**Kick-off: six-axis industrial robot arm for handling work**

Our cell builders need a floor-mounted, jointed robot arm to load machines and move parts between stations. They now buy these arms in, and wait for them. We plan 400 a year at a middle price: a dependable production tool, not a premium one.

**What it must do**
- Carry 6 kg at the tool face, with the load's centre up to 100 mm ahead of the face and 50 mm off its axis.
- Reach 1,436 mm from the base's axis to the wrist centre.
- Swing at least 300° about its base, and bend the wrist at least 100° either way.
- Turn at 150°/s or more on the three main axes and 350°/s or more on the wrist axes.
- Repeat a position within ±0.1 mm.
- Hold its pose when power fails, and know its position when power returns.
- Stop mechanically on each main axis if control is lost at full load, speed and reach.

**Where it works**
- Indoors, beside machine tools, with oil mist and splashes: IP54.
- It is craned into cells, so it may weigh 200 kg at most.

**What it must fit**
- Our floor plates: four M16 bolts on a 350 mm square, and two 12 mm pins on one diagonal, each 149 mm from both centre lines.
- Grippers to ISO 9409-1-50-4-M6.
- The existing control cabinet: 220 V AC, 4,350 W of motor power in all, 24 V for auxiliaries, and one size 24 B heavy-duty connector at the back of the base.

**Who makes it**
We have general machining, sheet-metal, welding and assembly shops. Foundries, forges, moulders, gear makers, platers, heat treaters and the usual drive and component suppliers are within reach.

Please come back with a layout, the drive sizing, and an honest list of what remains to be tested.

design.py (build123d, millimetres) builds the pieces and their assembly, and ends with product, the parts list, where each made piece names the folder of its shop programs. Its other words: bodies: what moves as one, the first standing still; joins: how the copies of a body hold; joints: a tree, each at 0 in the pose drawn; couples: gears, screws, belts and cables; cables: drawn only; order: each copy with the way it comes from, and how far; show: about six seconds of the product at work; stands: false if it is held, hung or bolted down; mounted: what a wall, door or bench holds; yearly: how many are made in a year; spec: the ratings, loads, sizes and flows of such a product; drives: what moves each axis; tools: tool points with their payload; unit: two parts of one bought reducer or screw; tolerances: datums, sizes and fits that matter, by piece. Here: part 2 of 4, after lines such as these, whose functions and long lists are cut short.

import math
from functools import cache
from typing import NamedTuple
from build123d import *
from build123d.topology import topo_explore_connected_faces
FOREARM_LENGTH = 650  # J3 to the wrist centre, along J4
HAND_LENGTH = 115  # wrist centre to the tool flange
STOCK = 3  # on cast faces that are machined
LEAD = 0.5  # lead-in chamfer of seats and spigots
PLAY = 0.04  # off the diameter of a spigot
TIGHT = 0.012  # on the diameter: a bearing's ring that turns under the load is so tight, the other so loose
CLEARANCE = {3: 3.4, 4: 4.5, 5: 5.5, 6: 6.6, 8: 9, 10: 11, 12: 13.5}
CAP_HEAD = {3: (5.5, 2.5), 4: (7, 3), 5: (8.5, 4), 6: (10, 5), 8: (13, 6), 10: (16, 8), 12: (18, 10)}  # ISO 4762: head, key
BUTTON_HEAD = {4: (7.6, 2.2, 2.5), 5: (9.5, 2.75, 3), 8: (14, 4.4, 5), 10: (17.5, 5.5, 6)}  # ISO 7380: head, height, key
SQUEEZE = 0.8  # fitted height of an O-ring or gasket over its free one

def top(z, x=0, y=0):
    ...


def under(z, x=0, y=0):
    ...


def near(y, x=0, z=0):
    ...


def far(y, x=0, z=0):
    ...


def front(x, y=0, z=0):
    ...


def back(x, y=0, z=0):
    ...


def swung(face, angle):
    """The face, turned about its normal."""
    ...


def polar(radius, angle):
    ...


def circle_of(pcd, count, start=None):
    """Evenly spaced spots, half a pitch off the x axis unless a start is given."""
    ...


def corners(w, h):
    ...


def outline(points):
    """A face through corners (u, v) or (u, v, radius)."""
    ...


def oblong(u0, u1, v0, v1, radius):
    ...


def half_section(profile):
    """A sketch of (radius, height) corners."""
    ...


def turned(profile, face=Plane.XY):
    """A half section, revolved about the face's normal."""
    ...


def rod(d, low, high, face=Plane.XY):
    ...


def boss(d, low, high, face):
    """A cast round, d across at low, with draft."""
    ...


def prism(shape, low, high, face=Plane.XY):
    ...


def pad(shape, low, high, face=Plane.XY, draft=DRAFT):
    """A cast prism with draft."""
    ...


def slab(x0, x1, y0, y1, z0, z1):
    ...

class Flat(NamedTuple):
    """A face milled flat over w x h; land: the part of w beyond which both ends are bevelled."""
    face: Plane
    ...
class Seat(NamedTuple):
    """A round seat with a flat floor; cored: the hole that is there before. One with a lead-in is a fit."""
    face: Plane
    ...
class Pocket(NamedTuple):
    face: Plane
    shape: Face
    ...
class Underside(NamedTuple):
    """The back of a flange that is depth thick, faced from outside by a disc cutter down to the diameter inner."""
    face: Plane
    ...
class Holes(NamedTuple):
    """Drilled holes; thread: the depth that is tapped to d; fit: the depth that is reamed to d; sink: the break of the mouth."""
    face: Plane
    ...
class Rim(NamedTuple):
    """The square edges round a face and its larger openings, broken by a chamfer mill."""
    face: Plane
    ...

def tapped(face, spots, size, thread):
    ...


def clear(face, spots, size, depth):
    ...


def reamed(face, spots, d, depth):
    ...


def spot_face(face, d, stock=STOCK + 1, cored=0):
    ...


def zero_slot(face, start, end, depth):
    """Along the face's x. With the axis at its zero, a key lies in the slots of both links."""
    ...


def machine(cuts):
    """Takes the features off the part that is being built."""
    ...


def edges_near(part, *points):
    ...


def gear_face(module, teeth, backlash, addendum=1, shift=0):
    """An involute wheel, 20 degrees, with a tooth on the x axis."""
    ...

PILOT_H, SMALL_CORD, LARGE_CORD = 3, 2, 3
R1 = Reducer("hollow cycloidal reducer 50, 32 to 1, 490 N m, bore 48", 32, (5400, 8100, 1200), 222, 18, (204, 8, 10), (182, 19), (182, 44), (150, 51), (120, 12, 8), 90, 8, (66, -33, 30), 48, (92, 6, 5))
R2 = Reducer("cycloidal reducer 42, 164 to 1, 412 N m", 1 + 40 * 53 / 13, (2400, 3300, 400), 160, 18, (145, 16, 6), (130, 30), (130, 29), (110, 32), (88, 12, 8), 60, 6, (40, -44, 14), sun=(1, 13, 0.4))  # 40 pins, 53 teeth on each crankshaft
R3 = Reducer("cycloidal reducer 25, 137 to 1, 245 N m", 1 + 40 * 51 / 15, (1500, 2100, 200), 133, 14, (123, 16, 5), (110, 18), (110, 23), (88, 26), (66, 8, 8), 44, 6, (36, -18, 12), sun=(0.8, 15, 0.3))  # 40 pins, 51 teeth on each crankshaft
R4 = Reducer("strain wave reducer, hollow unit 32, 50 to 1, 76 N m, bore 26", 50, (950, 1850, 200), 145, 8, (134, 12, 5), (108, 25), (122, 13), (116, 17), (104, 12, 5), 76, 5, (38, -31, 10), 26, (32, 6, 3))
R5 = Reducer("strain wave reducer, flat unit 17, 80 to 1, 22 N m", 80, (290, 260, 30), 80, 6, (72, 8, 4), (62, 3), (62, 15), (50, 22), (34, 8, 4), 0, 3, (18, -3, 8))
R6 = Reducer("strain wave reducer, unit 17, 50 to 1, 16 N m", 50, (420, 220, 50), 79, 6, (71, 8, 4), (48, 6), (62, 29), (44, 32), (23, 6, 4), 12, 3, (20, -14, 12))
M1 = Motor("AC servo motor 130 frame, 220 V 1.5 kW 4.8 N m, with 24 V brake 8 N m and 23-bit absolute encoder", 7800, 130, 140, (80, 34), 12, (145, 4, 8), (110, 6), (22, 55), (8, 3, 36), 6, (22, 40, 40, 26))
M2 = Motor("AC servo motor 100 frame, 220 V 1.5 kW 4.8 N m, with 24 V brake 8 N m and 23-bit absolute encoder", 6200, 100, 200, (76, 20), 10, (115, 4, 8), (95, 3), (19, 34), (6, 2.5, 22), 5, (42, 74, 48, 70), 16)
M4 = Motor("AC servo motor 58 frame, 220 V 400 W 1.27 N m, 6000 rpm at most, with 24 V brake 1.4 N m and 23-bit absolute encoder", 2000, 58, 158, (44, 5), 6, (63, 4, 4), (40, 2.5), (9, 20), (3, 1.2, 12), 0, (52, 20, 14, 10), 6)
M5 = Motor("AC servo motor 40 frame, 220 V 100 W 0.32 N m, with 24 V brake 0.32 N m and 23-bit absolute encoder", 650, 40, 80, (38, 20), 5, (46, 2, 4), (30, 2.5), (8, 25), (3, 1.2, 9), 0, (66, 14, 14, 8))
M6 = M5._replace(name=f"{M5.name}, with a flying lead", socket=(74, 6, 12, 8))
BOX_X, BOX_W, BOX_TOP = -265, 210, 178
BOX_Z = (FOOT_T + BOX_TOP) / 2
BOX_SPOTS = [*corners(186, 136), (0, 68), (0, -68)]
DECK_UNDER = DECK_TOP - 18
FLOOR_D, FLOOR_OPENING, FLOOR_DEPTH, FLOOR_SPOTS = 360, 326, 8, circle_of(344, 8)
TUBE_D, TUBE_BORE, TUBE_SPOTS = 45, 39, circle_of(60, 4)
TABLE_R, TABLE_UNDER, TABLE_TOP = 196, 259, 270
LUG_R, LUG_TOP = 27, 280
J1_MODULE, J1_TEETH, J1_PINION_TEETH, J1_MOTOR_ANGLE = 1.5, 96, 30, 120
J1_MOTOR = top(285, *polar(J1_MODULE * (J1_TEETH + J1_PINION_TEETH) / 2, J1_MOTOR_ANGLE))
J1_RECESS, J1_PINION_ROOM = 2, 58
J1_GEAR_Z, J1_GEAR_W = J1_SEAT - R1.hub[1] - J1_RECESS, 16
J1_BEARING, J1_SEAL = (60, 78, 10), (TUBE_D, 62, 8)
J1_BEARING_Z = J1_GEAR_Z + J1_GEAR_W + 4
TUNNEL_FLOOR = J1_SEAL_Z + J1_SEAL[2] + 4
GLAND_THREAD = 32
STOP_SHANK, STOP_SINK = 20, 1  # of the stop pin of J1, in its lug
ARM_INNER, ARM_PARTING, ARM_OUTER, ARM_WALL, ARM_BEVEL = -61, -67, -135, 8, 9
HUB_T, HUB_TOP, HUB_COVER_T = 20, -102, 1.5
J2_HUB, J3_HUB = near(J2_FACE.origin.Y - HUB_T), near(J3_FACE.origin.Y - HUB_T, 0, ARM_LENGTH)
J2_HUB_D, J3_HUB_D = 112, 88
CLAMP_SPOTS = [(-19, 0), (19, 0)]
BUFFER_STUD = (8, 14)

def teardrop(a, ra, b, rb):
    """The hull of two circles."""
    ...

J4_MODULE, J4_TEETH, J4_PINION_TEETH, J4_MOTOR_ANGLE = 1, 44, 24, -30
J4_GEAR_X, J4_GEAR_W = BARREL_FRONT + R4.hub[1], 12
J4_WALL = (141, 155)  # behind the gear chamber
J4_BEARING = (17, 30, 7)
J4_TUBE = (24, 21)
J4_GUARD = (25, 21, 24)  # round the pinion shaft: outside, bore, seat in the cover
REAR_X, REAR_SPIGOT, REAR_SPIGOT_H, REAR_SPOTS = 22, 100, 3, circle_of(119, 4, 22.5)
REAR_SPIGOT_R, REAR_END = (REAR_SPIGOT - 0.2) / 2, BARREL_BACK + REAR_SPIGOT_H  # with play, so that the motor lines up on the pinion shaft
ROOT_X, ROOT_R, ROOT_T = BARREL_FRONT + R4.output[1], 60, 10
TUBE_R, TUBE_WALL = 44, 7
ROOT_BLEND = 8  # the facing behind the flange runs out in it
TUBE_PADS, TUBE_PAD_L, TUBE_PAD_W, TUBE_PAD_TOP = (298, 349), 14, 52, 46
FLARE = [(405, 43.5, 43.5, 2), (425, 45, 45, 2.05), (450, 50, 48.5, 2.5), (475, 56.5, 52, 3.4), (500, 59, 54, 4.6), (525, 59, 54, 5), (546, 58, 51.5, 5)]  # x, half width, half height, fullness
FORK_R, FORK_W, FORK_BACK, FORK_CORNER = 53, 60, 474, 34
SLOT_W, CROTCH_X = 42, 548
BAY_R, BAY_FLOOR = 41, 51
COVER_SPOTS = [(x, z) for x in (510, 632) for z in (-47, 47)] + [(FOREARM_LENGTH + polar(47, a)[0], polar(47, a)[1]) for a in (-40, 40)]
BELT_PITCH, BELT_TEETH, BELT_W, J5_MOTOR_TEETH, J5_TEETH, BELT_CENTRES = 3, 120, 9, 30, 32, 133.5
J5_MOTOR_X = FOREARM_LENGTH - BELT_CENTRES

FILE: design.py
J5_PLATE_SPOTS = [(x, z) for x in (-10, 30) for z in (-31, 31)]
J5_SEAT, TRUNNION_SEAT = near(-BAY_FLOOR, FOREARM_LENGTH), far(BAY_FLOOR, FOREARM_LENGTH)
TRUNNION_D, TRUNNION_SPOTS = 54, circle_of(66, 4)
MARK_PAD = top(56, 494)
BAY_CLIP = far(BAY_FLOOR, CROTCH_X - 1, 12)
FINGER_W, FINGER_R = 10, ROOT_R + 11  # the stop finger of J4
J5_MARK_X, CHEEK_SPOTS = 16, [(580, -48), (592, -48)]


def fork_outline(inset=0):
    r, corner, x0 = FORK_R - inset, FORK_CORNER - inset, FORK_BACK + inset
    with BuildSketch() as side:
        add(outline([(x0, -r, corner), (FOREARM_LENGTH, -r), (FOREARM_LENGTH, r), (x0, r, corner)]))
        with Locations((FOREARM_LENGTH, 0)):
            Circle(r)
    return side.sketch.face()


def flare_section(x, w, h, fullness):
    bulge = lambda t: math.copysign(abs(t) ** (2 / fullness), t)
    return Wire([Edge.make_spline([Vector(x, w * bulge(math.cos(k * math.pi / 16)), h * bulge(math.sin(k * math.pi / 16))) if k % 8 else
                                   Vector(x, *(v * s for v, s in zip(polar(1, 11.25 * k), (w, h)))) for k in range(32)], periodic=True, parameters=list(range(33)))])


@cache
def forearm_body():
    with BuildPart() as forearm:
        add(turned([(0, ROOT_X - STOCK), (ROOT_R, ROOT_X - STOCK), (ROOT_R, ROOT_X + ROOT_T + 2), (TUBE_R, ROOT_X + ROOT_T + 2, ROOT_BLEND), (TUBE_R, 440), (0, 440)], front(0)))
        add(Solid.make_loft([flare_section(*row) for row in FLARE]))
        add(prism(fork_outline(), -FORK_W - STOCK, FORK_W + STOCK, near(0)))
        add(slab(ROOT_X - STOCK, ROOT_X + ROOT_T + 2, -FINGER_W / 2, FINGER_W / 2, ROOT_R - 2, FINGER_R))
        for x in TUBE_PADS:
            add(pad(oblong(x - TUBE_PAD_L / 2, x + TUBE_PAD_L / 2, -TUBE_PAD_W / 2, TUBE_PAD_W / 2, 3), 30, TUBE_PAD_TOP + 2))
        add(pad(oblong(-7, 7, -20, 20, 3), -12, 2, MARK_PAD))
        fillet(edges_near(forearm.part, *[(x + way * TUBE_PAD_L / 2, 0, TUBE_R) for x in TUBE_PADS for way in (-1, 1)]), 2)
    return forearm.part


@cache
def forearm_rooms():
    """The bore with the motor room and its windows, and the slot of the fork."""
    inner = TUBE_R - TUBE_WALL
    with BuildPart() as bore:
        add(turned([(0, ROOT_X - 10), (inner - 2, ROOT_X - 10), (inner - 2, ROOT_X + 12), (inner, ROOT_X + 18), (inner, 450), (0, 450)], front(0)))
        add(Solid.make_loft([flare_section(*row) for row in ((425, 36, 36, 2), (455, 42, 41, 2.6), (490, 43, 45, 4), (CROTCH_X - 7, 43, 44, 4))], ruled=True))
        add(prism(oblong(-30, 24, -23, 23, 7), 30, FORK_W + 10, near(0, J5_MOTOR_X)))
        add(prism(oblong(-28, 23, -31, 31, 16), 30, FORK_W + 10, far(0, J5_MOTOR_X)))
    with BuildPart() as slot:
        add(prism(outline([(CROTCH_X, -SLOT_W, 14), (720, -SLOT_W), (720, SLOT_W), (CROTCH_X, SLOT_W, 14)]), -70, 70))
    return bore.part, slot.part


FOREARM_CUTS = [
    *[cut for side in (near(-FORK_W), far(FORK_W)) for cut in (
        Flat(side.shift_origin(side.from_local_coords((590, 0))), 240, 114), Pocket(side, fork_outline(FORK_R - BAY_R), FORK_W - BAY_FLOOR, 16), tapped(side, COVER_SPOTS, 4, 12))],
    Seat(J5_SEAT, R5.nose[0], BAY_FLOOR - SLOT_W + 1), tapped(J5_SEAT, R5.case_spots, 4, 10.5),
    tapped(near(-BAY_FLOOR, J5_MOTOR_X), J5_PLATE_SPOTS, 4, 9),
    Seat(TRUNNION_SEAT, TRUNNION_D, BAY_FLOOR - SLOT_W + 1), tapped(TRUNNION_SEAT, TRUNNION_SPOTS, 4, 10.5), tapped(BAY_CLIP, [(0, 0)], 5, 10),
    Flat(back(ROOT_X), 126, 146), Seat(back(ROOT_X), R4.pilot, PILOT_H + 0.5, 70), Underside(back(ROOT_X), 2 * FINGER_R + 4, 2 * TUBE_R + 6, ROOT_T), Rim(front(ROOT_X + ROOT_T)),
    reamed(back(ROOT_X), R4.dowel_spot, R4.dowel, 6), clear(back(ROOT_X), R4.output_spots, 5, ROOT_T),
    *[cut for x in TUBE_PADS for cut in (Flat(top(TUBE_PAD_TOP, x), TUBE_PAD_L + 4, TUBE_PAD_W + 4, 3), tapped(top(TUBE_PAD_TOP, x), [(0, -20), (0, 20)], 5, 6))],
    Flat(MARK_PAD, 18, 44, 3), tapped(MARK_PAD, [(0, -13), (0, 13)], 5, 6), tapped(top(FORK_R), CHEEK_SPOTS, 4, 6),
    zero_slot(top(FINGER_R), ROOT_X - 6, ROOT_X + ROOT_T + 5, 1.5), zero_slot(swung(top(FORK_R, FOREARM_LENGTH + J5_MARK_X), -90), SLOT_W - 3, FORK_W - 4, 5.5),
    *[Rim(face) for face in (near(-FORK_W), far(FORK_W), back(ROOT_X), top(TUBE_PAD_TOP), MARK_PAD)],
]


def make_forearm():
    with BuildPart() as forearm:
        add(forearm_body())
        add(forearm_rooms(), mode=Mode.SUBTRACT)
        machine(FOREARM_CUTS)
    return forearm.part


COVER_GASKET, COVER_WALL = 1, 4
COVER_RIM = FORK_W + SQUEEZE * COVER_GASKET
COVER_LEVELS = [(0, 0), (8, 0.3), (14, 2.5), (20, 7), (25, 15)]  # height over the rim, inset
COVER_SEAT = 12  # of its screws, over the rim


@cache
def wrist_cover_body():
    with BuildPart() as cover:
        loft([Pos(0, 0, height) * fork_outline(inset) for height, inset in [(-2, 0.1), *COVER_LEVELS]], ruled=True)
    return cover.part


@cache
def wrist_cover_room():
    high, rim = COVER_LEVELS[-1][0] - COVER_WALL, FORK_R - BAY_R
    with BuildPart() as room:
        loft([Pos(0, 0, height) * fork_outline(inset) for height, inset in ((-2, rim), (high - 6, rim + 0.8), (high, rim + 6))], ruled=True)
    return room.part


WRIST_COVER_CUTS = [
    Flat(under(0, 590), 240, 114, 3), Rim(under(0)), clear(under(0), COVER_SPOTS, 4, COVER_SEAT + 1),
    *[Seat(top(COVER_SEAT + 11, *spot), 9, 11, lead=0) for spot in COVER_SPOTS],
]


def make_wrist_cover():
    with BuildPart() as cover:
        add(wrist_cover_body())
        add(wrist_cover_room(), mode=Mode.SUBTRACT)
        machine(WRIST_COVER_CUTS)
    return cover.part


# ================================================================ wrist body: origin at the wrist centre
WRIST_W, WRIST_H, WRIST_TAIL, WRIST_FRONT, WRIST_R, WRIST_HUB = 37, 38, -88, 62, 40.5, 40
WRIST_ROOM, WRIST_BORE = 29, 60
J5_FACE = near(-BAY_FLOOR - R5.flange + R5.output[1])
J5_BEARING = (40, 52, 7)


@cache
def wrist_body():
    with BuildPart() as wrist:
        half = pad(outline([(WRIST_TAIL, -WRIST_H + 3, 12), (-20, -WRIST_H - 3), (WRIST_FRONT - 5, -WRIST_H - 1, 4), (WRIST_FRONT - 5, WRIST_H + 1, 4), (-20, WRIST_H + 3), (WRIST_TAIL, WRIST_H - 3, 12)]), 0, WRIST_W, near(0))
        half = half.chamfer(3, None, half.faces().sort_by(Axis.Y)[0].edges())
        add([half, half.mirror(Plane.XZ)])
        add(rod(2 * WRIST_R, 36, WRIST_FRONT + STOCK, front(0)))
        add([boss(64, -8, 2, face) for face in (near(-WRIST_HUB), far(WRIST_HUB))])
    return wrist.part


@cache
def wrist_room():
    with BuildPart() as room:
        add(prism(oblong(-WRIST_ROOM, WRIST_ROOM, -WRIST_ROOM, WRIST_ROOM, 8), WRIST_TAIL + 7, 40, front(0)))
        add(rod(WRIST_BORE - 2 * STOCK, 36, WRIST_FRONT + 10, front(0)))
        add(rod(42, 0, WRIST_HUB + 10, far(0)))
        add(rod(52, -1, STOCK, far(-WRIST_ROOM)), mode=Mode.SUBTRACT)  # under the heads of the output screws
    return room.part


WRIST_CUTS = [
    spot_face(near(-WRIST_HUB), 68), Seat(near(-WRIST_HUB), R5.output[0], WRIST_HUB + J5_FACE.origin.Y),
    clear(J5_FACE, R5.output_spots, 4, 6), reamed(J5_FACE, R5.dowel_spot, R5.dowel, 7),
    spot_face(far(WRIST_HUB), 68, 3, 42), Seat(far(WRIST_HUB), J5_BEARING[1] - TIGHT, J5_BEARING[2], 42), Seat(far(WRIST_HUB - J5_BEARING[2]), 47, 6, 42, 0),
    spot_face(far(-WRIST_ROOM), 44, STOCK),
    Flat(front(WRIST_FRONT), 84, 84), Seat(front(WRIST_FRONT), WRIST_BORE, 24, WRIST_BORE - 2 * STOCK), tapped(front(WRIST_FRONT), R6.case_spots, 4, 9),
    zero_slot(swung(near(-WRIST_W - 1, J5_MARK_X), 90), 31, 45, 5.5), zero_slot(swung(front(WRIST_FRONT), 90), WRIST_R - 2, WRIST_R + 6, 5),  # J5 and J6
    Rim(near(-WRIST_HUB)), Rim(far(WRIST_HUB)), Rim(front(WRIST_FRONT)),
]


def make_wrist_body():
    with BuildPart() as wrist:
        add(wrist_body())
        add(wrist_room(), mode=Mode.SUBTRACT)
        machine(WRIST_CUTS)
    return wrist.part


# ================================================================ gears and other turned pieces, all about z
def shaft_end(r, z, way):
    """Corners of a lead-in at the end z of a diameter that runs toward way."""
    return [(r - LEAD, z), (r, z + way * LEAD)][::way]


def keyway(motor, low, high):
    return slab(0, motor.keyway, -motor.key[0] / 2, motor.key[0] / 2, low, high)


class Teeth(NamedTuple):
    module: float
    count: int
    low: float
    high: float
    shift: float = 0

    @property
    def tip(self):
        return self.module * (self.count / 2 + 1 + self.shift)

    @property
    def backlash(self):
        return 0.06 * self.module

    def gaps(self):
        return prism(Face(Wire.make_circle(self.tip + 1), [gear_face(self.module, self.count, self.backlash, 1.1, self.shift).outer_wire()]), self.low, self.high)


def mouth(r, z, way):
    """Corners of a lead-in at the mouth z of a bore that runs toward way."""
    return [(r + LEAD, z), (r, z + way * LEAD)][::-way]


CENTRE_TEETH = Teeth(J1_MODULE, J1_TEETH, 0, J1_GEAR_W)
CENTRE_HUB, CENTRE_JOURNAL = J1_BEARING_Z - J1_GEAR_Z, J1_BEARING[0] + TIGHT
CENTRE_L, CENTRE_RECESS, CENTRE_SINK = CENTRE_HUB + J1_BEARING[2], R1.hub_screws[0] + 12, 6
CENTRE_PROFILE = [(R1.bore / 2, J1_RECESS), (CENTRE_RECESS / 2, J1_RECESS), *mouth(CENTRE_RECESS / 2, 0, 1), (CENTRE_TEETH.tip, 0), (CENTRE_TEETH.tip, J1_GEAR_W),
                  (J1_BEARING[0] / 2 + 2.5, J1_GEAR_W), (J1_BEARING[0] / 2 + 2.5, CENTRE_HUB), (CENTRE_JOURNAL / 2, CENTRE_HUB), *shaft_end(CENTRE_JOURNAL / 2, CENTRE_L, -1), (R1.bore / 2, CENTRE_L)]
CENTRE_CUTS = [Holes(top(J1_GEAR_W), circle_of(*R1.hub_screws[:2]), 9.5, CENTRE_SINK, flat=True), clear(top(J1_GEAR_W - CENTRE_SINK), circle_of(*R1.hub_screws[:2]), 5, 9)]


def make_j1_centre_gear():
    with BuildPart() as gear:
        revolve(half_section(CENTRE_PROFILE), Axis.Z)
        add(CENTRE_TEETH.gaps(), mode=Mode.SUBTRACT)
        machine(CENTRE_CUTS)
    return gear.part


PINION_TEETH = Teeth(J1_MODULE, J1_PINION_TEETH, 0, J1_GEAR_W + 2)
PINION_L, PINION_HUB, PINION_SINK = J1_MOTOR.origin.Z - M1.shoulder - J1_GEAR_Z + 1, 36, (30, 10)
PINION_PROFILE = [(M1.shaft[0] / 2, PINION_SINK[1]), (PINION_SINK[0] / 2, PINION_SINK[1]), (PINION_SINK[0] / 2, 0), (PINION_TEETH.tip, 0), (PINION_TEETH.tip, PINION_TEETH.high),
                  (PINION_HUB / 2, PINION_TEETH.high), *shaft_end(PINION_HUB / 2, PINION_L, -1), *mouth(M1.shaft[0] / 2, PINION_L, -1)]


def make_j1_pinion():
    with BuildPart() as pinion:
        revolve(half_section(PINION_PROFILE), Axis.Z)
        add([PINION_TEETH.gaps(), keyway(M1, PINION_SINK[1], PINION_L)], mode=Mode.SUBTRACT)
    return pinion.part


INPUT_L, INPUT_W, INPUT_SLEEVE, INPUT_FLOOR, INPUT_CHIP_ROOM = 64, 11, (30, 35), 33, (25, 4)  # the input gears of J2 and J3
INPUT_STEP, INPUT_DIP = INPUT_L - INPUT_SLEEVE[1], 16


def input_teeth(unit):
    module, count, shift = unit.sun
    return Teeth(module, count, 0, INPUT_W, shift)


def input_neck(unit):
    """Under the roots, so that the hob runs out."""
    teeth = input_teeth(unit)
    return math.floor(2 * teeth.tip - 4.5 * teeth.module)


def input_profile(unit):
    tip, neck, hole, bore, relief = input_teeth(unit).tip, input_neck(unit) / 2, CLEARANCE[M2.end_thread] / 2, M2.shaft[0] / 2, INPUT_FLOOR + INPUT_CHIP_ROOM[1]
    return [(hole, 0), (tip, 0), (tip, INPUT_W), (neck, INPUT_W), (neck, INPUT_STEP), (INPUT_SLEEVE[0] / 2, INPUT_STEP), *shaft_end(INPUT_SLEEVE[0] / 2, INPUT_L, -1),
            *mouth(bore, INPUT_L, -1), (bore, relief), (INPUT_CHIP_ROOM[0] / 2, relief), (INPUT_CHIP_ROOM[0] / 2, INPUT_FLOOR), (hole, INPUT_FLOOR)]


def input_gear(unit):
    with BuildPart() as gear:
        revolve(half_section(input_profile(unit)), Axis.Z)
        add([input_teeth(unit).gaps(), keyway(M2, INPUT_FLOOR, INPUT_L)], mode=Mode.SUBTRACT)
    return gear.part


def make_j2_input_gear():
    return input_gear(R2)


def make_j3_input_gear():
    return input_gear(R3)


J4_GEAR_TEETH, J4_RECESS = Teeth(J4_MODULE, J4_TEETH, 0, J4_GEAR_W), 1.5
J4_GEAR_PROFILE = [(R4.bore / 2, 0), (J4_GEAR_TEETH.tip, 0), (J4_GEAR_TEETH.tip, J4_GEAR_W), *mouth(R4.hub[0] / 2, J4_GEAR_W, -1), (R4.hub[0] / 2, J4_GEAR_W - J4_RECESS), (R4.bore / 2, J4_GEAR_W - J4_RECESS)]
J4_GEAR_CUTS = [clear(under(0), circle_of(*R4.hub_screws[:2]), 3, J4_GEAR_W - J4_RECESS)]


def make_j4_gear():
    with BuildPart() as gear:
        revolve(half_section(J4_GEAR_PROFILE), Axis.Z)
        add(J4_GEAR_TEETH.gaps(), mode=Mode.SUBTRACT)
        machine(J4_GEAR_CUTS)
    return gear.part


SHAFT_X, SHAFT_D, SHAFT_COLLAR, SHAFT_BORE_DEPTH, SHAFT_CHIP_ROOM = REAR_X + 6, 16, 20, 19, (12.5, 4)  # the J4 pinion shaft
SHAFT_SEAT, SHAFT_JOURNAL = J4_WALL[1] - SHAFT_X, J4_BEARING[0] + TIGHT
SHAFT_TEETH = Teeth(J4_MODULE, J4_PINION_TEETH, J4_GEAR_X + J4_RECESS - J4_GEAR_W - 1 - SHAFT_X, J4_GEAR_X + J4_RECESS + 1 - SHAFT_X)
SHAFT_PROFILE = [(0, SHAFT_BORE_DEPTH), (SHAFT_CHIP_ROOM[0] / 2, SHAFT_BORE_DEPTH), (SHAFT_CHIP_ROOM[0] / 2, SHAFT_BORE_DEPTH - SHAFT_CHIP_ROOM[1]), (M4.shaft[0] / 2, SHAFT_BORE_DEPTH - SHAFT_CHIP_ROOM[1]),
                 *mouth(M4.shaft[0] / 2, 0, 1), *shaft_end(SHAFT_D / 2, 0, 1), (SHAFT_D / 2, SHAFT_SEAT - J4_BEARING[2] - 3), (SHAFT_JOURNAL / 2, SHAFT_SEAT - J4_BEARING[2] - 2),
                 (SHAFT_JOURNAL / 2, SHAFT_SEAT), (SHAFT_COLLAR / 2, SHAFT_SEAT), (SHAFT_COLLAR / 2, SHAFT_TEETH.low), (SHAFT_TEETH.tip, SHAFT_TEETH.low), (SHAFT_TEETH.tip, SHAFT_TEETH.high), (0, SHAFT_TEETH.high)]


def make_j4_pinion_shaft():
    with BuildPart() as shaft:
        revolve(half_section(SHAFT_PROFILE), Axis.Z)
        add([SHAFT_TEETH.gaps(), keyway(M4, 0, SHAFT_BORE_DEPTH)], mode=Mode.SUBTRACT)
    return shaft.part


TUBE_FLANGE, TUBE_L = (72, 6), TUNNEL_FLOOR - DECK_UNDER
J1_TUBE_PROFILE = [(TUBE_BORE / 2, 2 - TUBE_FLANGE[1]), (TUBE_BORE / 2 + 2, -TUBE_FLANGE[1]), (TUBE_FLANGE[0] / 2, -TUBE_FLANGE[1]), (TUBE_FLANGE[0] / 2, 0), ((TUBE_D - PLAY) / 2, 0),
                   ((TUBE_D - PLAY) / 2, TUBE_L - 3), (TUBE_D / 2 - 1, TUBE_L), (TUBE_BORE / 2 + 1, TUBE_L), (TUBE_BORE / 2, TUBE_L - 1)]
J1_TUBE_CUTS = [clear(under(-TUBE_FLANGE[1]), TUBE_SPOTS, 4, TUBE_FLANGE[1])]


def make_j1_cable_tube():
    with BuildPart() as tube:
        revolve(half_section(J1_TUBE_PROFILE), Axis.Z)
        machine(J1_TUBE_CUTS)
    return tube.part


J4_TUBE_SEAT, J4_TUBE_L, J4_TUBE_COLLAR, J4_TUBE_PRESS = J4_WALL[1] - J4_WALL[0], ROOT_X + 12 - J4_WALL[1], (27, 2), 0.06
J4_TUBE_PROFILE = [*mouth(J4_TUBE[1] / 2, -J4_TUBE_SEAT, 1), *shaft_end((J4_TUBE[0] + J4_TUBE_PRESS) / 2, -J4_TUBE_SEAT, 1), ((J4_TUBE[0] + J4_TUBE_PRESS) / 2, 0), (J4_TUBE_COLLAR[0] / 2, 0),
                   (J4_TUBE_COLLAR[0] / 2, J4_TUBE_COLLAR[1]), (J4_TUBE[0] / 2, J4_TUBE_COLLAR[1]), *shaft_end(J4_TUBE[0] / 2, J4_TUBE_L, -1), *mouth(J4_TUBE[1] / 2, J4_TUBE_L, -1)]


def make_j4_cable_tube():
    with BuildPart() as tube:
        revolve(half_section(J4_TUBE_PROFILE), Axis.Z)
    return tube.part


GUARD_SEAT, GUARD_L = REAR_END - REAR_X - M4.recess - 0.5, J4_WALL[1] - J4_BEARING[2] - 1.5 - REAR_END  # from the elbow cover into the wall before the bearing
GUARD_PROFILE = [(J4_GUARD[1] / 2, -GUARD_SEAT), *shaft_end((J4_GUARD[2] + J4_TUBE_PRESS) / 2, -GUARD_SEAT, 1), ((J4_GUARD[2] + J4_TUBE_PRESS) / 2, 0), (J4_GUARD[0] / 2, 0),
                 *shaft_end(J4_GUARD[0] / 2, GUARD_L, -1), (J4_GUARD[1] / 2, GUARD_L)]


def make_j4_shaft_guard():
    with BuildPart() as guard:
        revolve(half_section(GUARD_PROFILE), Axis.Z)
    return guard.part


STOP_COLLAR, STOP_SLEEVE, STOP_PIN_R = (28, 4), (30, 25), (STOP_SHANK - PLAY) / 2  # the pin of J1 bends before lug or rib break, and is then changed
STOP_PIN_TOP, STOP_PIN_END = LUG_TOP - TABLE_UNDER - STOP_SINK - 2, -STOP_COLLAR[1] - STOP_SLEEVE[1] - 1
STOP_PIN_PROFILE = [(0, STOP_PIN_END), *shaft_end(STOP_SHANK / 2, STOP_PIN_END, 1), (STOP_SHANK / 2, -STOP_COLLAR[1]), (STOP_COLLAR[0] / 2, -STOP_COLLAR[1]), (STOP_COLLAR[0] / 2, 0),
                    (STOP_PIN_R, 0), *shaft_end(STOP_PIN_R, STOP_PIN_TOP, -1), (0, STOP_PIN_TOP)]
STOP_PIN_CUTS = [tapped(top(STOP_PIN_TOP), [(0, 0)], 10, 15)]


def make_j1_stop_pin():
    with BuildPart() as pin:
        revolve(half_section(STOP_PIN_PROFILE), Axis.Z)
        machine(STOP_PIN_CUTS)
    return pin.part


TRUNNION_FLANGE, TRUNNION_BORE, TRUNNION_JOURNAL = (76, 6), 32, J5_BEARING[0] - TIGHT
TRUNNION_SPIGOT, TRUNNION_SHOULDER, TRUNNION_END = SLOT_W - BAY_FLOOR, WRIST_HUB - BAY_FLOOR, WRIST_HUB - J5_BEARING[2] - BAY_FLOOR
TRUNNION_PROFILE = [(TRUNNION_BORE / 2, TRUNNION_END + 1), (TRUNNION_BORE / 2 + 1, TRUNNION_END), *shaft_end(TRUNNION_JOURNAL / 2, TRUNNION_END, 1), (TRUNNION_JOURNAL / 2, TRUNNION_SHOULDER + 0.5),
                    (J5_BEARING[0] / 2 + 1.5, TRUNNION_SHOULDER + 0.5), (J5_BEARING[0] / 2 + 1.5, TRUNNION_SPIGOT), *shaft_end((TRUNNION_D - PLAY) / 2, TRUNNION_SPIGOT, 1), ((TRUNNION_D - PLAY) / 2, 0),
                    (TRUNNION_FLANGE[0] / 2, 0), (TRUNNION_FLANGE[0] / 2, TRUNNION_FLANGE[1]), (TRUNNION_BORE / 2 + 2, TRUNNION_FLANGE[1]), (TRUNNION_BORE / 2, TRUNNION_FLANGE[1] - 2)]
TRUNNION_CUTS = [clear(top(TRUNNION_FLANGE[1]), TRUNNION_SPOTS, 4, TRUNNION_FLANGE[1])]


def make_trunnion():
    with BuildPart() as trunnion:
        revolve(half_section(TRUNNION_PROFILE), Axis.Z)
        machine(TRUNNION_CUTS)
    return trunnion.part


ADAPTER_T, ADAPTER_DEPTH = 5, 17  # carries the J6 motor
J6_SEAT, J6_MOTOR = front(WRIST_FRONT + ADAPTER_T), back(WRIST_FRONT - ADAPTER_DEPTH)
ADAPTER_FLOOR = ADAPTER_T - R6.body[1] - SQUEEZE * SMALL_CORD
ADAPTER_PROFILE = [*mouth(M5.spigot[0] / 2, -ADAPTER_DEPTH, 1), *shaft_end((WRIST_BORE - PLAY) / 2, -ADAPTER_DEPTH, 1), ((WRIST_BORE - PLAY) / 2, 0), (R6.od / 2, 0), (R6.od / 2, ADAPTER_T),
                   *mouth(R6.body[0] / 2, ADAPTER_T, -1), (R6.body[0] / 2, ADAPTER_FLOOR), (M5.spigot[0] / 2, ADAPTER_FLOOR)]
ADAPTER_CUTS = [tapped(under(-ADAPTER_DEPTH), M5.spots, 4, 8.5), clear(under(0), R6.case_spots, 4, ADAPTER_T)]


def make_motor_adapter():
    with BuildPart() as adapter:
        revolve(half_section(ADAPTER_PROFILE), Axis.Z)
        machine(ADAPTER_CUTS)
    return adapter.part


# The tool face is ISO 9409-1-50-4-M6: 63 h8 rim, 31.5 H7 recess, four M6 and a 6 H7 pin hole on a 50 circle.
FLANGE_D, FLANGE_PCD, FLANGE_RECESS, FLANGE_RIM, FLANGE_NECK = 63, 50, (31.5, 6), 10, 42
FLANGE_X = J6_SEAT.origin.X + R6.output[1]
FLANGE_T = HAND_LENGTH - FLANGE_X
FLANGE_FLOOR, FLANGE_SINK = FLANGE_T - FLANGE_RECESS[1], 4.2  # the screws' heads lie under the floor of the recess
FLANGE_PROFILE = [(0, PILOT_H + 0.5), (R6.pilot / 2, PILOT_H + 0.5), *mouth(R6.pilot / 2, 0, 1), *shaft_end(FLANGE_NECK / 2, 0, 1), (FLANGE_NECK / 2, FLANGE_T - FLANGE_RIM),
                  *shaft_end(FLANGE_D / 2, FLANGE_T - FLANGE_RIM, 1), *shaft_end(FLANGE_D / 2, FLANGE_T, -1), *mouth(FLANGE_RECESS[0] / 2, FLANGE_T, -1), (FLANGE_RECESS[0] / 2, FLANGE_FLOOR), (0, FLANGE_FLOOR)]
FLANGE_CUTS = [
    Holes(top(FLANGE_T), circle_of(FLANGE_PCD, 4, 0), 6, FLANGE_RIM + 4, thread=FLANGE_RIM + 2), reamed(top(FLANGE_T), [polar(FLANGE_PCD / 2, 45)], 6, 6),
    Holes(top(FLANGE_FLOOR), R6.output_spots, 7.5, FLANGE_SINK, flat=True), clear(top(FLANGE_FLOOR - FLANGE_SINK), R6.output_spots, 4, FLANGE_FLOOR - FLANGE_SINK),
    reamed(top(FLANGE_FLOOR), R6.dowel_spot, R6.dowel, FLANGE_FLOOR + 1), zero_slot(swung(top(FLANGE_T), 90), FLANGE_D / 2 - 1.5, FLANGE_D / 2 + 6, FLANGE_RIM + 0.5),
]


def make_tool_flange():
    with BuildPart() as flange:
        revolve(half_section(FLANGE_PROFILE), Axis.Z)
        machine(FLANGE_CUTS)
    return flange.part


# ================================================================ hub covers, blocks and sheet pieces
HUB_COVER_BEND, HUB_COVER_GAP = 5, 1


def hub_cover_size(hub, d):
    """Outer radius and height."""
    return d / 2 - HUB_COVER_GAP, hub.origin.Y - HUB_TOP - HUB_COVER_GAP


def hub_cover(hub, d):
    """A spun cup over a joint's screws; its inside face lies on z = 0, the skirt points up."""
    (r, high), t = hub_cover_size(hub, d), HUB_COVER_T
    with BuildPart() as cover:
        revolve(half_section([(CLEARANCE[8] / 2, -t), (r, -t, HUB_COVER_BEND + t), (r, high - t), (r - t, high - t), (r - t, 0, HUB_COVER_BEND), (CLEARANCE[8] / 2, 0)]), Axis.Z)
    return cover.part


def make_shoulder_hub_cover():
    return hub_cover(J2_HUB, J2_HUB_D)


def make_elbow_hub_cover():
    return hub_cover(J3_HUB, J3_HUB_D)


CLAMP_X, CLAMP_T, CLAMP_H, CLAMP_AXIS, CLAMP_LEAD_X = (-25, 40), 20, 40, 21, 29.5  # stands on the arm's wall and takes a conduit fitting and a gland
CLAMP_DEPTH = ARM_WALL + 2  # under its pad
CLAMP_CUTS = [tapped(top(0), CLAMP_SPOTS, 5, 11.5),
              *[Holes(near(-CLAMP_T / 2, x, -CLAMP_AXIS), [(0, 0)], size, CLAMP_T + 5.5, thread=CLAMP_T + 3) for x, size in ((0, GLAND_THREAD), (CLAMP_LEAD_X, 16))]]


def make_conduit_clamp():
    with BuildPart() as clamp:
        add(slab(*CLAMP_X, -CLAMP_T / 2, CLAMP_T / 2, -CLAMP_H, 0))
        machine(CLAMP_CUTS)
    return clamp.part


J4_STOP, J4_TOOTH_W, J4_STOP_FOOT = (48, 14, 19), 9, 5  # lies under the two lowest case screws, and the forearm's finger meets its tooth
J4_STOP_SPOTS = R4.case_spots[8:10]
J4_STOP_V = J4_STOP_SPOTS[0][1]

J4_STOP_CUTS = [*[Pocket(top(J4_STOP[2], way * (J4_TOOTH_W / 2 + 14), J4_STOP_V), oblong(-14, 14, -13, 13, 5.5), J4_STOP[2] - J4_STOP_FOOT, 10) for way in (-1, 1)],
                clear(top(J4_STOP_FOOT), J4_STOP_SPOTS, 5, J4_STOP_FOOT), Seat(top(J4_STOP[2]), R4.nose[0] + 1, J4_STOP[2] + 0.5, R4.nose[0] - 8, 0)]


def make_j4_stop():
    with BuildPart() as stop:
        with Locations((0, J4_STOP_V)):
            Box(*J4_STOP, align=(Align.CENTER, Align.CENTER, Align.MIN))
        machine(J4_STOP_CUTS)
    return stop.part


def flat_piece(shape, thickness, cuts=()):
    with BuildPart() as piece:
        extrude(shape, thickness, dir=(0, 0, 1))
        machine(cuts)
    return piece.part


def pierced(shape, windows=(), holes=()):
    """A flat outline less its windows and its (spots, diameter) holes."""
    return Face(shape.outer_wire(), [w.outer_wire() for w in windows] + [Wire.make_circle(d / 2, top(0, *p)) for spots, d in holes for p in spots])


def through(thickness, spots, size):
    return Holes(top(thickness), spots, size, thickness + 4, thread=thickness + 2)


PANEL, PANEL_T, PANEL_GASKET = (200, 150), 4, 1
PANEL_FACE = Plane((BOX_X - SQUEEZE * PANEL_GASKET, 0, BOX_Z), (0, -1, 0), (-1, 0, 0))
SOCKET_V, SOCKET_CUT, SOCKET_SPOTS = 24, (108, 35), corners(130, 32)  # the cut-out of a size 24 B bulkhead housing
DOOR_V, DOOR, DOOR_T, DOOR_CUT, DOOR_SPOTS = -34, (104, 54), 3, (76, 38), corners(90, 40)
HOLDER_SPOTS, EARTH_SPOT = [(-32, 0), (32, 0)], (68, -30)
PANEL_SHAPE = oblong(-PANEL[0] / 2, PANEL[0] / 2, -PANEL[1] / 2, PANEL[1] / 2, 5)
PANEL_FLAT = pierced(PANEL_SHAPE, [oblong(-w / 2, w / 2, v - h / 2, v + h / 2, 2) for (w, h), v in ((SOCKET_CUT, SOCKET_V), (DOOR_CUT, DOOR_V))], [(BOX_SPOTS, CLEARANCE[5])])
PANEL_CUTS = [through(PANEL_T, [(u, v + SOCKET_V) for u, v in SOCKET_SPOTS] + [(u, v + DOOR_V) for u, v in DOOR_SPOTS], 4), Holes(top(PANEL_T), [EARTH_SPOT], 4, PANEL_T + 1)]
PANEL_GASKET_FLAT = pierced(PANEL_SHAPE, [oblong(-82, 82, -60, 60, 10)], [(BOX_SPOTS, CLEARANCE[5])])
DOOR_SHAPE = oblong(-DOOR[0] / 2, DOOR[0] / 2, -DOOR[1] / 2, DOOR[1] / 2, 4)
DOOR_FLAT = pierced(DOOR_SHAPE, holes=[(DOOR_SPOTS, CLEARANCE[4])])
DOOR_GASKET_FLAT = pierced(DOOR_SHAPE, [oblong(-DOOR_CUT[0] / 2, DOOR_CUT[0] / 2, -DOOR_CUT[1] / 2, DOOR_CUT[1] / 2, 2)], [(DOOR_SPOTS, CLEARANCE[4])])
DOOR_CUTS = [Holes(top(DOOR_T), HOLDER_SPOTS, 3, DOOR_T + 1)]  # for clinch studs
FLOOR_T = 2
FLOOR_SHAPE, FLOOR_SEAT = Face(Wire.make_circle(FLOOR_D / 2 - 1)), FLOOR_DEPTH - SQUEEZE * PANEL_GASKET
FLOOR_FLAT = pierced(FLOOR_SHAPE, holes=[(FLOOR_SPOTS, 5)])
FLOOR_GASKET_FLAT = pierced(FLOOR_SHAPE, [Face(Wire.make_circle(FLOOR_OPENING / 2 + 1))], [(FLOOR_SPOTS, 5)])
COVER_GASKET_FLAT = pierced(fork_outline(), [fork_outline(FORK_R - BAY_R)], [(COVER_SPOTS, CLEARANCE[4])])
HUB_RING_T = 5  # steel under the heads of the output screws, which would sink into the casting
HUB_RING_FLAT = {k: pierced(Face(Wire.make_circle(unit.output_screws[0] / 2 + 7.5)), [Face(Wire.make_circle(unit.output_screws[0] / 2 - 9))], [(unit.output_spots, CLEARANCE[8])]) for k, unit in ((2, R2), (3, R3))}
J5_PLATE_T = 5  # slides to tighten the belt
J5_PLATE_FLAT = pierced(outline([(-24, -39, 12), (40, -39, 4), (40, 39, 4), (-24, 39, 12)]), [Pos(*p) * SlotOverall(8.5, CLEARANCE[4]).face() for p in J5_PLATE_SPOTS], [([(0, 0)], M5.spigot[0] + 0.4)])
J5_PLATE_CUTS = [through(J5_PLATE_T, [(-u, v) for u, v in M5.spots], 4)]


def make_connector_plate():
    return flat_piece(PANEL_FLAT, PANEL_T, PANEL_CUTS)


def make_connector_gasket():
    return flat_piece(PANEL_GASKET_FLAT, PANEL_GASKET)


def make_battery_cover():
    return flat_piece(DOOR_FLAT, DOOR_T, DOOR_CUTS)


def make_battery_gasket():
    return flat_piece(DOOR_GASKET_FLAT, PANEL_GASKET)


def make_bottom_gasket():
    return flat_piece(FLOOR_GASKET_FLAT, PANEL_GASKET)


def make_bottom_plate():
    return flat_piece(FLOOR_FLAT, FLOOR_T)


def make_cover_gasket():
    return flat_piece(COVER_GASKET_FLAT, COVER_GASKET)


def make_j2_pressure_ring():
    return flat_piece(HUB_RING_FLAT[2], HUB_RING_T)


def make_j3_pressure_ring():
    return flat_piece(HUB_RING_FLAT[3], HUB_RING_T)


def make_motor_plate():
    return flat_piece(J5_PLATE_FLAT, J5_PLATE_T, J5_PLATE_CUTS)


# ================================================================ bought units
GAP = 0.3  # between the parts of a unit
COLLAR = (2, 4)


def make_reducer_case(unit):
    (body, depth), (nose, high), hub, out = unit.body, unit.nose, unit.hub[0] / 2 + GAP, unit.output[0] / 2 + GAP
    well = [(body / 2 - 6, 2), (body / 2 - 6, 3 - depth), (hub, 3 - depth)] if depth > 4 else [(hub, 2)]
    with BuildPart() as case:
        revolve(half_section([(hub, -depth), *shaft_end((body - PLAY / 2) / 2, -depth, 1), ((body - PLAY / 2) / 2, 0), (unit.od / 2, 0), *shaft_end(unit.od / 2, unit.flange, -1),
                    ((nose - PLAY / 2) / 2, unit.flange), *shaft_end((nose - PLAY / 2) / 2, high, -1), (out, high), (out, 2), *well]), Axis.Z)
        machine([clear(top(unit.flange), unit.case_spots, unit.case_screws[2], unit.flange)])
    return case.part


def output_thread(unit):
    return min(2 * unit.output_screws[2], unit.output[1] - 4)


def make_reducer_output(unit):
    (d, high), (body, depth), hub, bore, low = unit.output, unit.body, unit.hub[0] / 2 + GAP, unit.bore / 2, 2 + GAP
    cup = [(hub, 3 + GAP - depth), (body / 2 - 6 - GAP, 3 + GAP - depth), (body / 2 - 6 - GAP, 2 - GAP), (min(body / 2 - 6, d / 2) - 1, 2 - GAP), (min(body / 2 - 6, d / 2) - 1, low)] if depth > 4 else [(hub, low)]
    pilot = (unit.pilot - PLAY / 2) / 2
    end = [(pilot, high), *shaft_end(pilot, high + PILOT_H, -1), (bore, high + PILOT_H)] if unit.pilot else [(bore, high)]
    with BuildPart() as output:
        revolve(half_section([*cup, ((d - PLAY / 2) / 2, low), *shaft_end((d - PLAY / 2) / 2, high, -1), *end, (bore, unit.hub[2] + GAP), (hub, unit.hub[2] + GAP)]), Axis.Z)
        add(rod(2 * (hub + COLLAR[0]), unit.hub[2] - COLLAR[1] - GAP, unit.hub[2] + GAP), mode=Mode.SUBTRACT)
        machine([Holes(top(high), unit.output_spots, unit.output_screws[2], output_thread(unit), flat=True), Holes(top(high), unit.dowel_spot, unit.dowel, unit.dowel + 2, flat=True)])
    return output.part


def shaft_key(motor, tip):
    """The parallel key (DIN 6885 B) on a shaft that ends at z = tip."""
    (width, over, length), r = motor.key, motor.shaft[0] / 2
    return slab(0, r + over, -width / 2 + 0.01, width / 2 - 0.01, tip + 0.4 * r, tip + 0.4 * r + length)


def make_reducer_input(unit):
    d, low, high = unit.hub
    with BuildPart() as hub:
        add([turned([(0, low), *shaft_end((d - PLAY / 2) / 2, low, 1), ((d - PLAY / 2) / 2, high), (0, high)]), rod(d + 2 * COLLAR[0], high - COLLAR[1], high)])
        if unit is R1:
            revolve(half_section([(0, low), *shaft_end((CENTRE_RECESS - PLAY / 2) / 2, low, 1), ((CENTRE_RECESS - PLAY / 2) / 2, -unit.body[1] - 1), (0, -unit.body[1] - 1)]), Axis.Z)
        if unit.bore:
            add(rod(unit.bore, low, high), mode=Mode.SUBTRACT)
            machine([Holes(under(low), circle_of(*unit.hub_screws[:2]), unit.hub_screws[2], 2 * unit.hub_screws[2], flat=True)])
        if unit.sun:
            add([prism(gear_face(*unit.sun[:2], -0.2, 1.1, unit.sun[2]), low, low + INPUT_DIP + 1), rod(10, low, low + INPUT_DIP + 8)], mode=Mode.SUBTRACT)
        if unit is R5:
            add([rod(M5.shaft[0] - PLAY / 2, low - 19, low), shaft_key(M5, low - 19)])
        if unit is R6:
            add([rod(M5.shaft[0], low, high - 3), keyway(M5, low, high - 3)], mode=Mode.SUBTRACT)
    return hub.part


def motor_inside(motor):
    """Radius of the rotor and of the room, and where the winding and the brake lie."""
    return 0.26 * motor.frame, 0.4 * (motor.frame - motor.waist), (motor.flange + 6, 0.68 * motor.length), (0.72 * motor.length, 0.92 * motor.length)


def make_motor_housing(motor):
    half, slim, (start, length, width, height) = motor.frame / 2, (motor.frame - motor.waist) / 2, motor.socket
    head, (_, room, winding, brake) = CAP_HEAD[motor.screws[2]][0], motor_inside(motor)
    flute = half - motor.screws[0] / 2 * math.sqrt(0.5) + head / 2 + 0.5
    with BuildPart() as housing:
        add(prism(oblong(-half, half, -half, half, motor.frame / 16), 0, motor.flange))
        add(prism(oblong(-slim, slim, -slim, slim, motor.frame / 16), motor.flange, motor.length))
        add([prism(oblong(u - flute, u + flute, v - flute, v + flute, head / 2), motor.flange, motor.length) for u, v in corners(motor.frame, motor.frame)], mode=Mode.SUBTRACT)
        revolve(half_section([(0, -motor.spigot[1]), *shaft_end((motor.spigot[0] - PLAY / 2) / 2, -motor.spigot[1], 1), ((motor.spigot[0] - PLAY / 2) / 2, 0), (0, 0)]), Axis.Z)
        add(prism(oblong(slim - 3, slim + height, -width / 2, width / 2, min(height, width) / 3), start, start + length))  # power, brake and encoder socket
        if motor.frame > 60:
            add(slab(slim - 3, slim + height / 3, -width / 3, width / 3, start + length, motor.length - 8))
        add([rod(2 * room, winding[0], brake[1]), rod(motor.shaft[0] + 4 + 2 * GAP, -motor.spigot[1], motor.length)], mode=Mode.SUBTRACT)
        machine([clear(top(motor.flange), motor.spots, motor.screws[2], motor.flange - 1)])
    return housing.part


def make_motor_rotor(motor):
    (d, length), (r, _, winding, _) = motor.shaft, motor_inside(motor)
    with BuildPart() as rotor:
        revolve(half_section([(0, -length), *shaft_end((d - PLAY / 2) / 2, -length, 1), ((d - PLAY / 2) / 2, -motor.shoulder), (d / 2 + 2, -motor.shoulder), (d / 2 + 2, winding[0] + GAP), (d / 2 + 5, winding[0] + GAP),
                    (d / 2 + 5, winding[0] + 3), (r, winding[0] + 3), (r, winding[1] - 3), (d / 2 + 2, winding[1] - 3), (d / 2 + 2, motor.length - GAP), (0, motor.length - GAP)]), Axis.Z)
        add(shaft_key(motor, -length))
        if motor.end_thread:
            add(rod(motor.end_thread, -length, 16 - length), mode=Mode.SUBTRACT)
    return rotor.part


def make_ring(bore, d, low, high):
    with BuildPart() as ring:
        revolve(half_section([(bore / 2, low), (d / 2, low), (d / 2, high), (bore / 2, high)]), Axis.Z)
    return ring.part


def make_motor_stator(motor):
    r, room, winding, _ = motor_inside(motor)
    return make_ring(2 * r + 1, 2 * room, *winding)


def make_motor_brake(motor):
    _, room, _, brake = motor_inside(motor)
    return make_ring(motor.shaft[0] + 4 + 2 * GAP, 2 * room, *brake)


def make_motor_encoder(motor):
    d, length = motor.encoder
    with BuildPart() as encoder:
        revolve(half_section([(0, motor.length), (d / 2, motor.length), (d / 2, motor.length + length, min(length, d / 5) / 2), (0, motor.length + length)]), Axis.Z)
    return encoder.part


def race(size, gap):
    bore, d, width = size
    land, crest = bore / 2 + 0.2 * (d - bore) + gap, bore / 2 + 0.36 * (d - bore) + gap
    return [(land, 0), (land, 0.3 * width - gap), (crest, 0.3 * width - gap), (crest, 0.7 * width + gap), (land, 0.7 * width + gap), (land, width)]


def make_outer_ring(size):
    _, d, width = size
    with BuildPart() as ring:
        revolve(half_section([*shaft_end(d / 2, 0, 1), *shaft_end(d / 2, width, -1), *race(size, 0.1)[::-1]]), Axis.Z)
    return ring.part


def make_inner_ring(size):
    bore, _, width = size
    with BuildPart() as ring:
        revolve(half_section([*race(size, 0), *mouth(bore / 2, width, -1), *mouth(bore / 2, 0, 1)]), Axis.Z)
    return ring.part


def make_shaft_seal():
    bore, d, width = J1_SEAL[0], J1_SEAL[1] + 0.2, J1_SEAL[2]  # its rubber coat is over the size of the seat, DIN 3760
    with BuildPart() as seal:
        revolve(half_section([(d / 2, 0), (d / 2, width), (bore / 2 + 1, width), (bore / 2 - 0.2, 2), (bore / 2 + 2, 0.5), (bore / 2 + 3, width - 2), (d / 2 - 2, width - 2), (d / 2 - 2, 0)]), Axis.Z)
    return seal.part


V_RING_W = 6


def make_v_ring():
    """Stretched over the tube, with its lip pressed on the face at z = 0."""
    r, bore, press = J4_TUBE[0] / 2, 0.96 * J4_TUBE[0] / 2, 0.6
    with BuildPart() as ring:
        revolve(half_section([(bore, V_RING_W), (r + 2.5, V_RING_W), (r + 4, 2.5), (r + 1.5, 2), (r + 4, 1), (r + 4, -press), (r + 3, -press), (bore, 1.8)]), Axis.Z)
    return ring.part


def make_o_ring(outside, cord):
    with BuildPart() as ring:
        Torus((outside - cord) / 2, cord / 2)
    return ring.part


def hexagon(across):
    return outline(circle_of(across / math.cos(math.pi / 6), 6))


@cache
def make_screw(size, length, button=False):
    """ISO 4762, or ISO 7380 with a button head."""
    r, tip = size / 2, min(0.12 * size, 0.6)
    d, high, key = BUTTON_HEAD[size] if button else (CAP_HEAD[size][0], size, CAP_HEAD[size][1])
    head = [(d / 2, 0.15 * high), (0.45 * d, 0.45 * high), (0.34 * d, 0.8 * high), (0.22 * d, high)] if button else [(d / 2, 0.9 * high), (d / 2 - 0.1 * high, high)]
    with BuildPart() as screw:
        revolve(half_section([(0, -length), (r - tip, -length), (r, tip - length), (r, 0), (d / 2, 0), *head, (0, high)]), Axis.Z)
        add(prism(hexagon(key), 0.45 * high, high), mode=Mode.SUBTRACT)
    return screw.part


LOCK_NUT = {3: (5.5, 4), 4: (7, 5)}  # ISO 10511: across flats, height


def make_lock_nut(size):
    across, high = LOCK_NUT[size]
    with BuildPart() as nut:
        add([prism(hexagon(across), 0, 0.8 * size), turned([(0, 0), (0.47 * across, 0), (0.47 * across, 0.8 * size), (0.4 * across, high), (0, high)])])
        add(rod(size, 0, high), mode=Mode.SUBTRACT)
    return nut.part


def make_clinch_stud(size, length):
    """As set, with its head flush in the sheet."""
    with BuildPart() as stud:
        revolve(half_section([(0, 0), (size / 2, 0), (size / 2, length - 0.12 * size), (0.38 * size, length), (0, length)]), Axis.Z)
    return stud.part


CLIP_W, CLIP_WALL, CLIP_LEGS = 12, 2.3, 1.6


def clip_axis(d):
    """From the screw to the bundle, across and up."""
    return d / 2 + 7, d / 2 + CLIP_WALL


def make_p_clip(d):
    loop = front(0, *clip_axis(d))
    with BuildPart() as clip:
        add([rod(d + 2 * CLIP_WALL, -CLIP_W / 2, CLIP_W / 2, loop), rod(CLIP_W, 0, CLIP_LEGS), slab(-CLIP_W / 2, CLIP_W / 2, 0, loop.origin.Y, 0, CLIP_LEGS)])
        add([rod(d, -CLIP_W, CLIP_W, loop), rod(5.3, 0, CLIP_LEGS)], mode=Mode.SUBTRACT)
    return clip.part


def make_plug():
    """M10 x 10, flush with the face."""
    with BuildPart() as plug:
        revolve(half_section([(0, -10), *shaft_end(5, -10, 1), (5, 0), (0, 0)]), Axis.Z)
        add(prism(hexagon(5), -4, 0), mode=Mode.SUBTRACT)
    return plug.part


HEAD_PLAY = 0.012  # off the head of a locating pin


def dowel_length(unit):
    return 2 * unit.dowel + 2


def make_dowel(unit):
    """A diamond pin: an undercut parts shank and head, and the head bears only across the radius."""
    r, head, shank, length = (unit.dowel + TIGHT) / 2, (unit.dowel - HEAD_PLAY) / 2, unit.dowel + 2, dowel_length(unit)
    with BuildPart() as dowel:
        revolve(half_section([(0, 0), *shaft_end(r, 0, 1), (r, shank - 0.5), (0.8 * r, shank - 0.5), (0.8 * r, shank + 0.5), (head, shank + 0.5), *shaft_end(head, length, -1), (0, length)]), Axis.Z)
        add([prism(outline([(way * 0.3 * r, -r), (way * 2 * r, -r), (way * 2 * r, r), (way * 0.3 * r, r), (way * 0.8 * r, 0)]), shank, length + 1) for way in (-1, 1)], mode=Mode.SUBTRACT)
    return dowel.part


def make_buffer(size):
    with BuildPart() as buffer:
        revolve(half_section([(0, 0), (size[0] / 2, 0), (size[0] / 2, size[1], 2), (0, size[1])]), Axis.Z)
        add(rod(BUFFER_STUD[0], -BUFFER_STUD[1], 0))
    return buffer.part


CABLE_D, LEAD_D, WIRE_D = {1: 11, 2: 11, 3: 10, 4: 8, 5: 8, 6: 8}, 7, 1.3  # to each motor; the flying lead of J6; to the cells
ARM_BUNDLE = {3: (-5.8, 0), 4: (1.2, 6.6), 5: (6.8, 0), 6: (1.2, -6.6)}  # where each cable lies
WRIST_BUNDLE, MOTOR_PAIR = {4: (-2.5, 4.3), 5: (5, 0), 6: (-2.5, -4.3)}, {1: (6, 0), 2: (-6, 0)}
FITTING_NECK, FITTING_INSERT = 8, 10


class Fitting(NamedTuple):
    """Its cap squeezes a rubber insert on to each cable; one with a conduit locks that in a socket over the insert."""
    thread: int
    d: float
    high: float
    conduit: float
    bundle: dict
    finish: str = "black plastic"

    @property
    def grip(self):
        return FITTING_INSERT if self.conduit else self.high


def make_fitting(kind):
    r, high, bore = kind.d / 2, kind.high, kind.thread / 2 - 2.5
    socket = [(kind.conduit / 2, high), (kind.conduit / 2, kind.grip), (0, kind.grip)] if kind.conduit else [(0, high)]
    with BuildPart() as body:
        revolve(half_section([(0, 0), (bore, 0), (bore, -FITTING_NECK), (kind.thread / 2, -FITTING_NECK), (kind.thread / 2, 0), (r, 0), (r, 0.6 * high), (r - 2, 0.6 * high), (r - 2, high, 1.5), *socket]), Axis.Z)
        add([rod(CABLE_D[k], 0, high, top(0, *spot)) for k, spot in kind.bundle.items()], mode=Mode.SUBTRACT)
    return body.part


LEAD_PLUG = (12, 50)


def make_lead_plug():
    r, length = LEAD_PLUG[0] / 2, LEAD_PLUG[1]
    with BuildPart() as plug:
        revolve(half_section([(0, 0), (r, 0), (r, 20), (r + 1, 20), (r + 1, 32), (r, 32), (r, length, 1), (0, length)]), Axis.Z)
    return plug.part


TIE_W, TIE_T, TIE_Z = 3.6, 1.2, 67  # its place from the flange


def make_lead_tie():
    half, tip = M6.frame / 2, M6.frame / 2 + LEAD_D
    land = half - 7.75
    inside = outline([(half, -land), (tip, -2), (tip, 2), (half, land), (land, half), (-land, half), (-half, land), (-half, -land), (-land, -half), (land, -half)])
    with BuildPart() as tie:
        extrude(Face(inside.outer_wire().offset_2d(TIE_T), [inside.outer_wire()]), TIE_W, dir=(0, 0, 1))
    return tie.part


PULLEY_HUB, PULLEY_RIM, PULLEY_FACE, BELT_LAND = (18, 6), 1.2, 10.3, 0.381
PULLEY_Y = -BAY_FLOOR - R5.flange - R5.body[1] - 1.5
BELT_Y = PULLEY_Y - PULLEY_HUB[1] - PULLEY_RIM - PULLEY_FACE / 2


def pitch_radius(teeth):
    return teeth * BELT_PITCH / (2 * math.pi)


def make_pulley(teeth):
    r, low = pitch_radius(teeth) - BELT_LAND, PULLEY_HUB[1] + PULLEY_RIM
    high = low + PULLEY_FACE
    with BuildPart() as pulley:
        revolve(half_section([(M5.shaft[0] / 2, 0), (PULLEY_HUB[0] / 2, 0), (PULLEY_HUB[0] / 2, PULLEY_HUB[1]), (r + 2, PULLEY_HUB[1]), (r + 2, low), (r, low), (r, high), (r + 2, high),
                    (r + 2, high + PULLEY_RIM), (M5.shaft[0] / 2, high + PULLEY_RIM)]), Axis.Z)
        add([rod(1.9, low, high, top(0, *p)) for p in circle_of(2 * r - 0.6, teeth)], mode=Mode.SUBTRACT)
        add([keyway(M5, 0, high + PULLEY_RIM), rod(3, 0, PULLEY_HUB[0], far(0, 0, PULLEY_HUB[1] / 2))], mode=Mode.SUBTRACT)
    return pulley.part


def make_pulley_set_screw():
    with BuildPart() as screw:
        add(rod(3, M5.shaft[0] / 2, M5.shaft[0] / 2 + 4, far(0, 0, PULLEY_HUB[1] / 2)))
    return screw.part


def make_belt():
    """Round the motor's pulley at the origin and the reducer's on x; its teeth lie within the land."""
    loop = lambda h: teardrop((BELT_CENTRES, 0), pitch_radius(J5_TEETH) + h, (0, 0), pitch_radius(J5_MOTOR_TEETH) + h)
    with BuildPart() as belt:
        extrude(pierced(loop(0.8), [loop(-BELT_LAND)]), BELT_W / 2, both=True)
        for side in (-1, 1):
            runs = [(x, side * (pitch_radius(J5_MOTOR_TEETH) - BELT_LAND + x / BELT_CENTRES * pitch_radius(J5_TEETH - J5_MOTOR_TEETH) - 0.3)) for x in range(9, int(BELT_CENTRES) - 7, BELT_PITCH)]
            add([rod(1.7, -BELT_W / 2, BELT_W / 2, top(0, *p)) for p in runs])
    return belt.part


SOCKET_FLANGE, SOCKET_BODY = (140, 43, 4), (118, 43, 29)
MODULE_W, MODULES = 14.7, [(4, 1, 3), (4, 1, 3), (2.5, 2, 3), (2.5, 2, 3), (1.6, 2, 6), (1, 4, 8)]  # pin, columns and rows: J1, J2, J3 and J4, J5 and J6, brakes, encoders


def make_connector_housing():
    (w, h, t), (bw, bh, high), (cw, ch) = SOCKET_FLANGE, SOCKET_BODY, SOCKET_CUT
    with BuildPart() as housing:
        add([prism(oblong(-w / 2, w / 2, -h / 2, h / 2, 4), 0, t), prism(oblong(-bw / 2, bw / 2, -bh / 2, bh / 2, 4), t, high)])
        add(prism(oblong(-cw / 2, cw / 2, -ch / 2, ch / 2, 2), 0, high), mode=Mode.SUBTRACT)
        machine([clear(top(t), SOCKET_SPOTS, 4, t)])
    return housing.part


def make_connector_insert():
    w, h = SOCKET_CUT
    with BuildPart() as insert:
        add([prism(oblong(-w / 2, w / 2, -h / 2, h / 2, 2), 2, 18), prism(oblong(2 - w / 2, w / 2 - 2, 2 - h / 2, h / 2 - 2, 2), -10, 2)])
        for k, (d, columns, rows) in enumerate(MODULES):
            with Locations(((k - 2.5) * MODULE_W, 0, 18)), GridLocations(10 / columns, 27 / rows, columns, rows):
                Cylinder(d / 2, 8, align=(Align.CENTER, Align.CENTER, Align.MIN))
    return insert.part


def make_connector_lever():
    w, h = SOCKET_BODY[0] / 2, SOCKET_BODY[1] / 2
    with BuildPart() as lever:
        add(prism(outline([(w - 22, 12, 3), (w - 8, 12, 3), (w + 14, 30, 3), (w + 14, 40, 3), (w - 12, 38, 3)]), -h - 2, h + 2, near(0)))
        add(slab(0, w + 9, -h, h, 0, 50), mode=Mode.SUBTRACT)
    return lever.part


CELL, CELL_V = (14.3, 50.3), 7.8


def make_battery_holder():
    with BuildPart() as holder:
        add([slab(-36, 36, -6, 6, 0, 2), slab(-CELL[1] / 2 - 2, CELL[1] / 2 + 2, -16.5, 16.5, 0, 12)])
        add([rod(CELL[0], -CELL[1] / 2, CELL[1] / 2, front(0, v, 2 + CELL[0] / 2)) for v in (-CELL_V, CELL_V)], mode=Mode.SUBTRACT)
        machine([clear(top(2), HOLDER_SPOTS, 3, 2)])
    return holder.part


def make_cell():
    with BuildPart() as cell:
        revolve(half_section([(0, 0), *shaft_end(CELL[0] / 2, 0, 1), *shaft_end(CELL[0] / 2, CELL[1] - 1.2, -1), (2.5, CELL[1] - 1.2), (2.5, CELL[1]), (0, CELL[1])]), Axis.Z)
    return cell.part


def make_ring_terminal():
    with BuildPart() as terminal:
        add([rod(8, 0, 1), slab(-2, 2, 0, 9, 0, 1), slab(-2.5, 2.5, 8, 16, 0, 5)])
        add(rod(4.3, 0, 1), mode=Mode.SUBTRACT)
    return terminal.part


GROUND = Location()
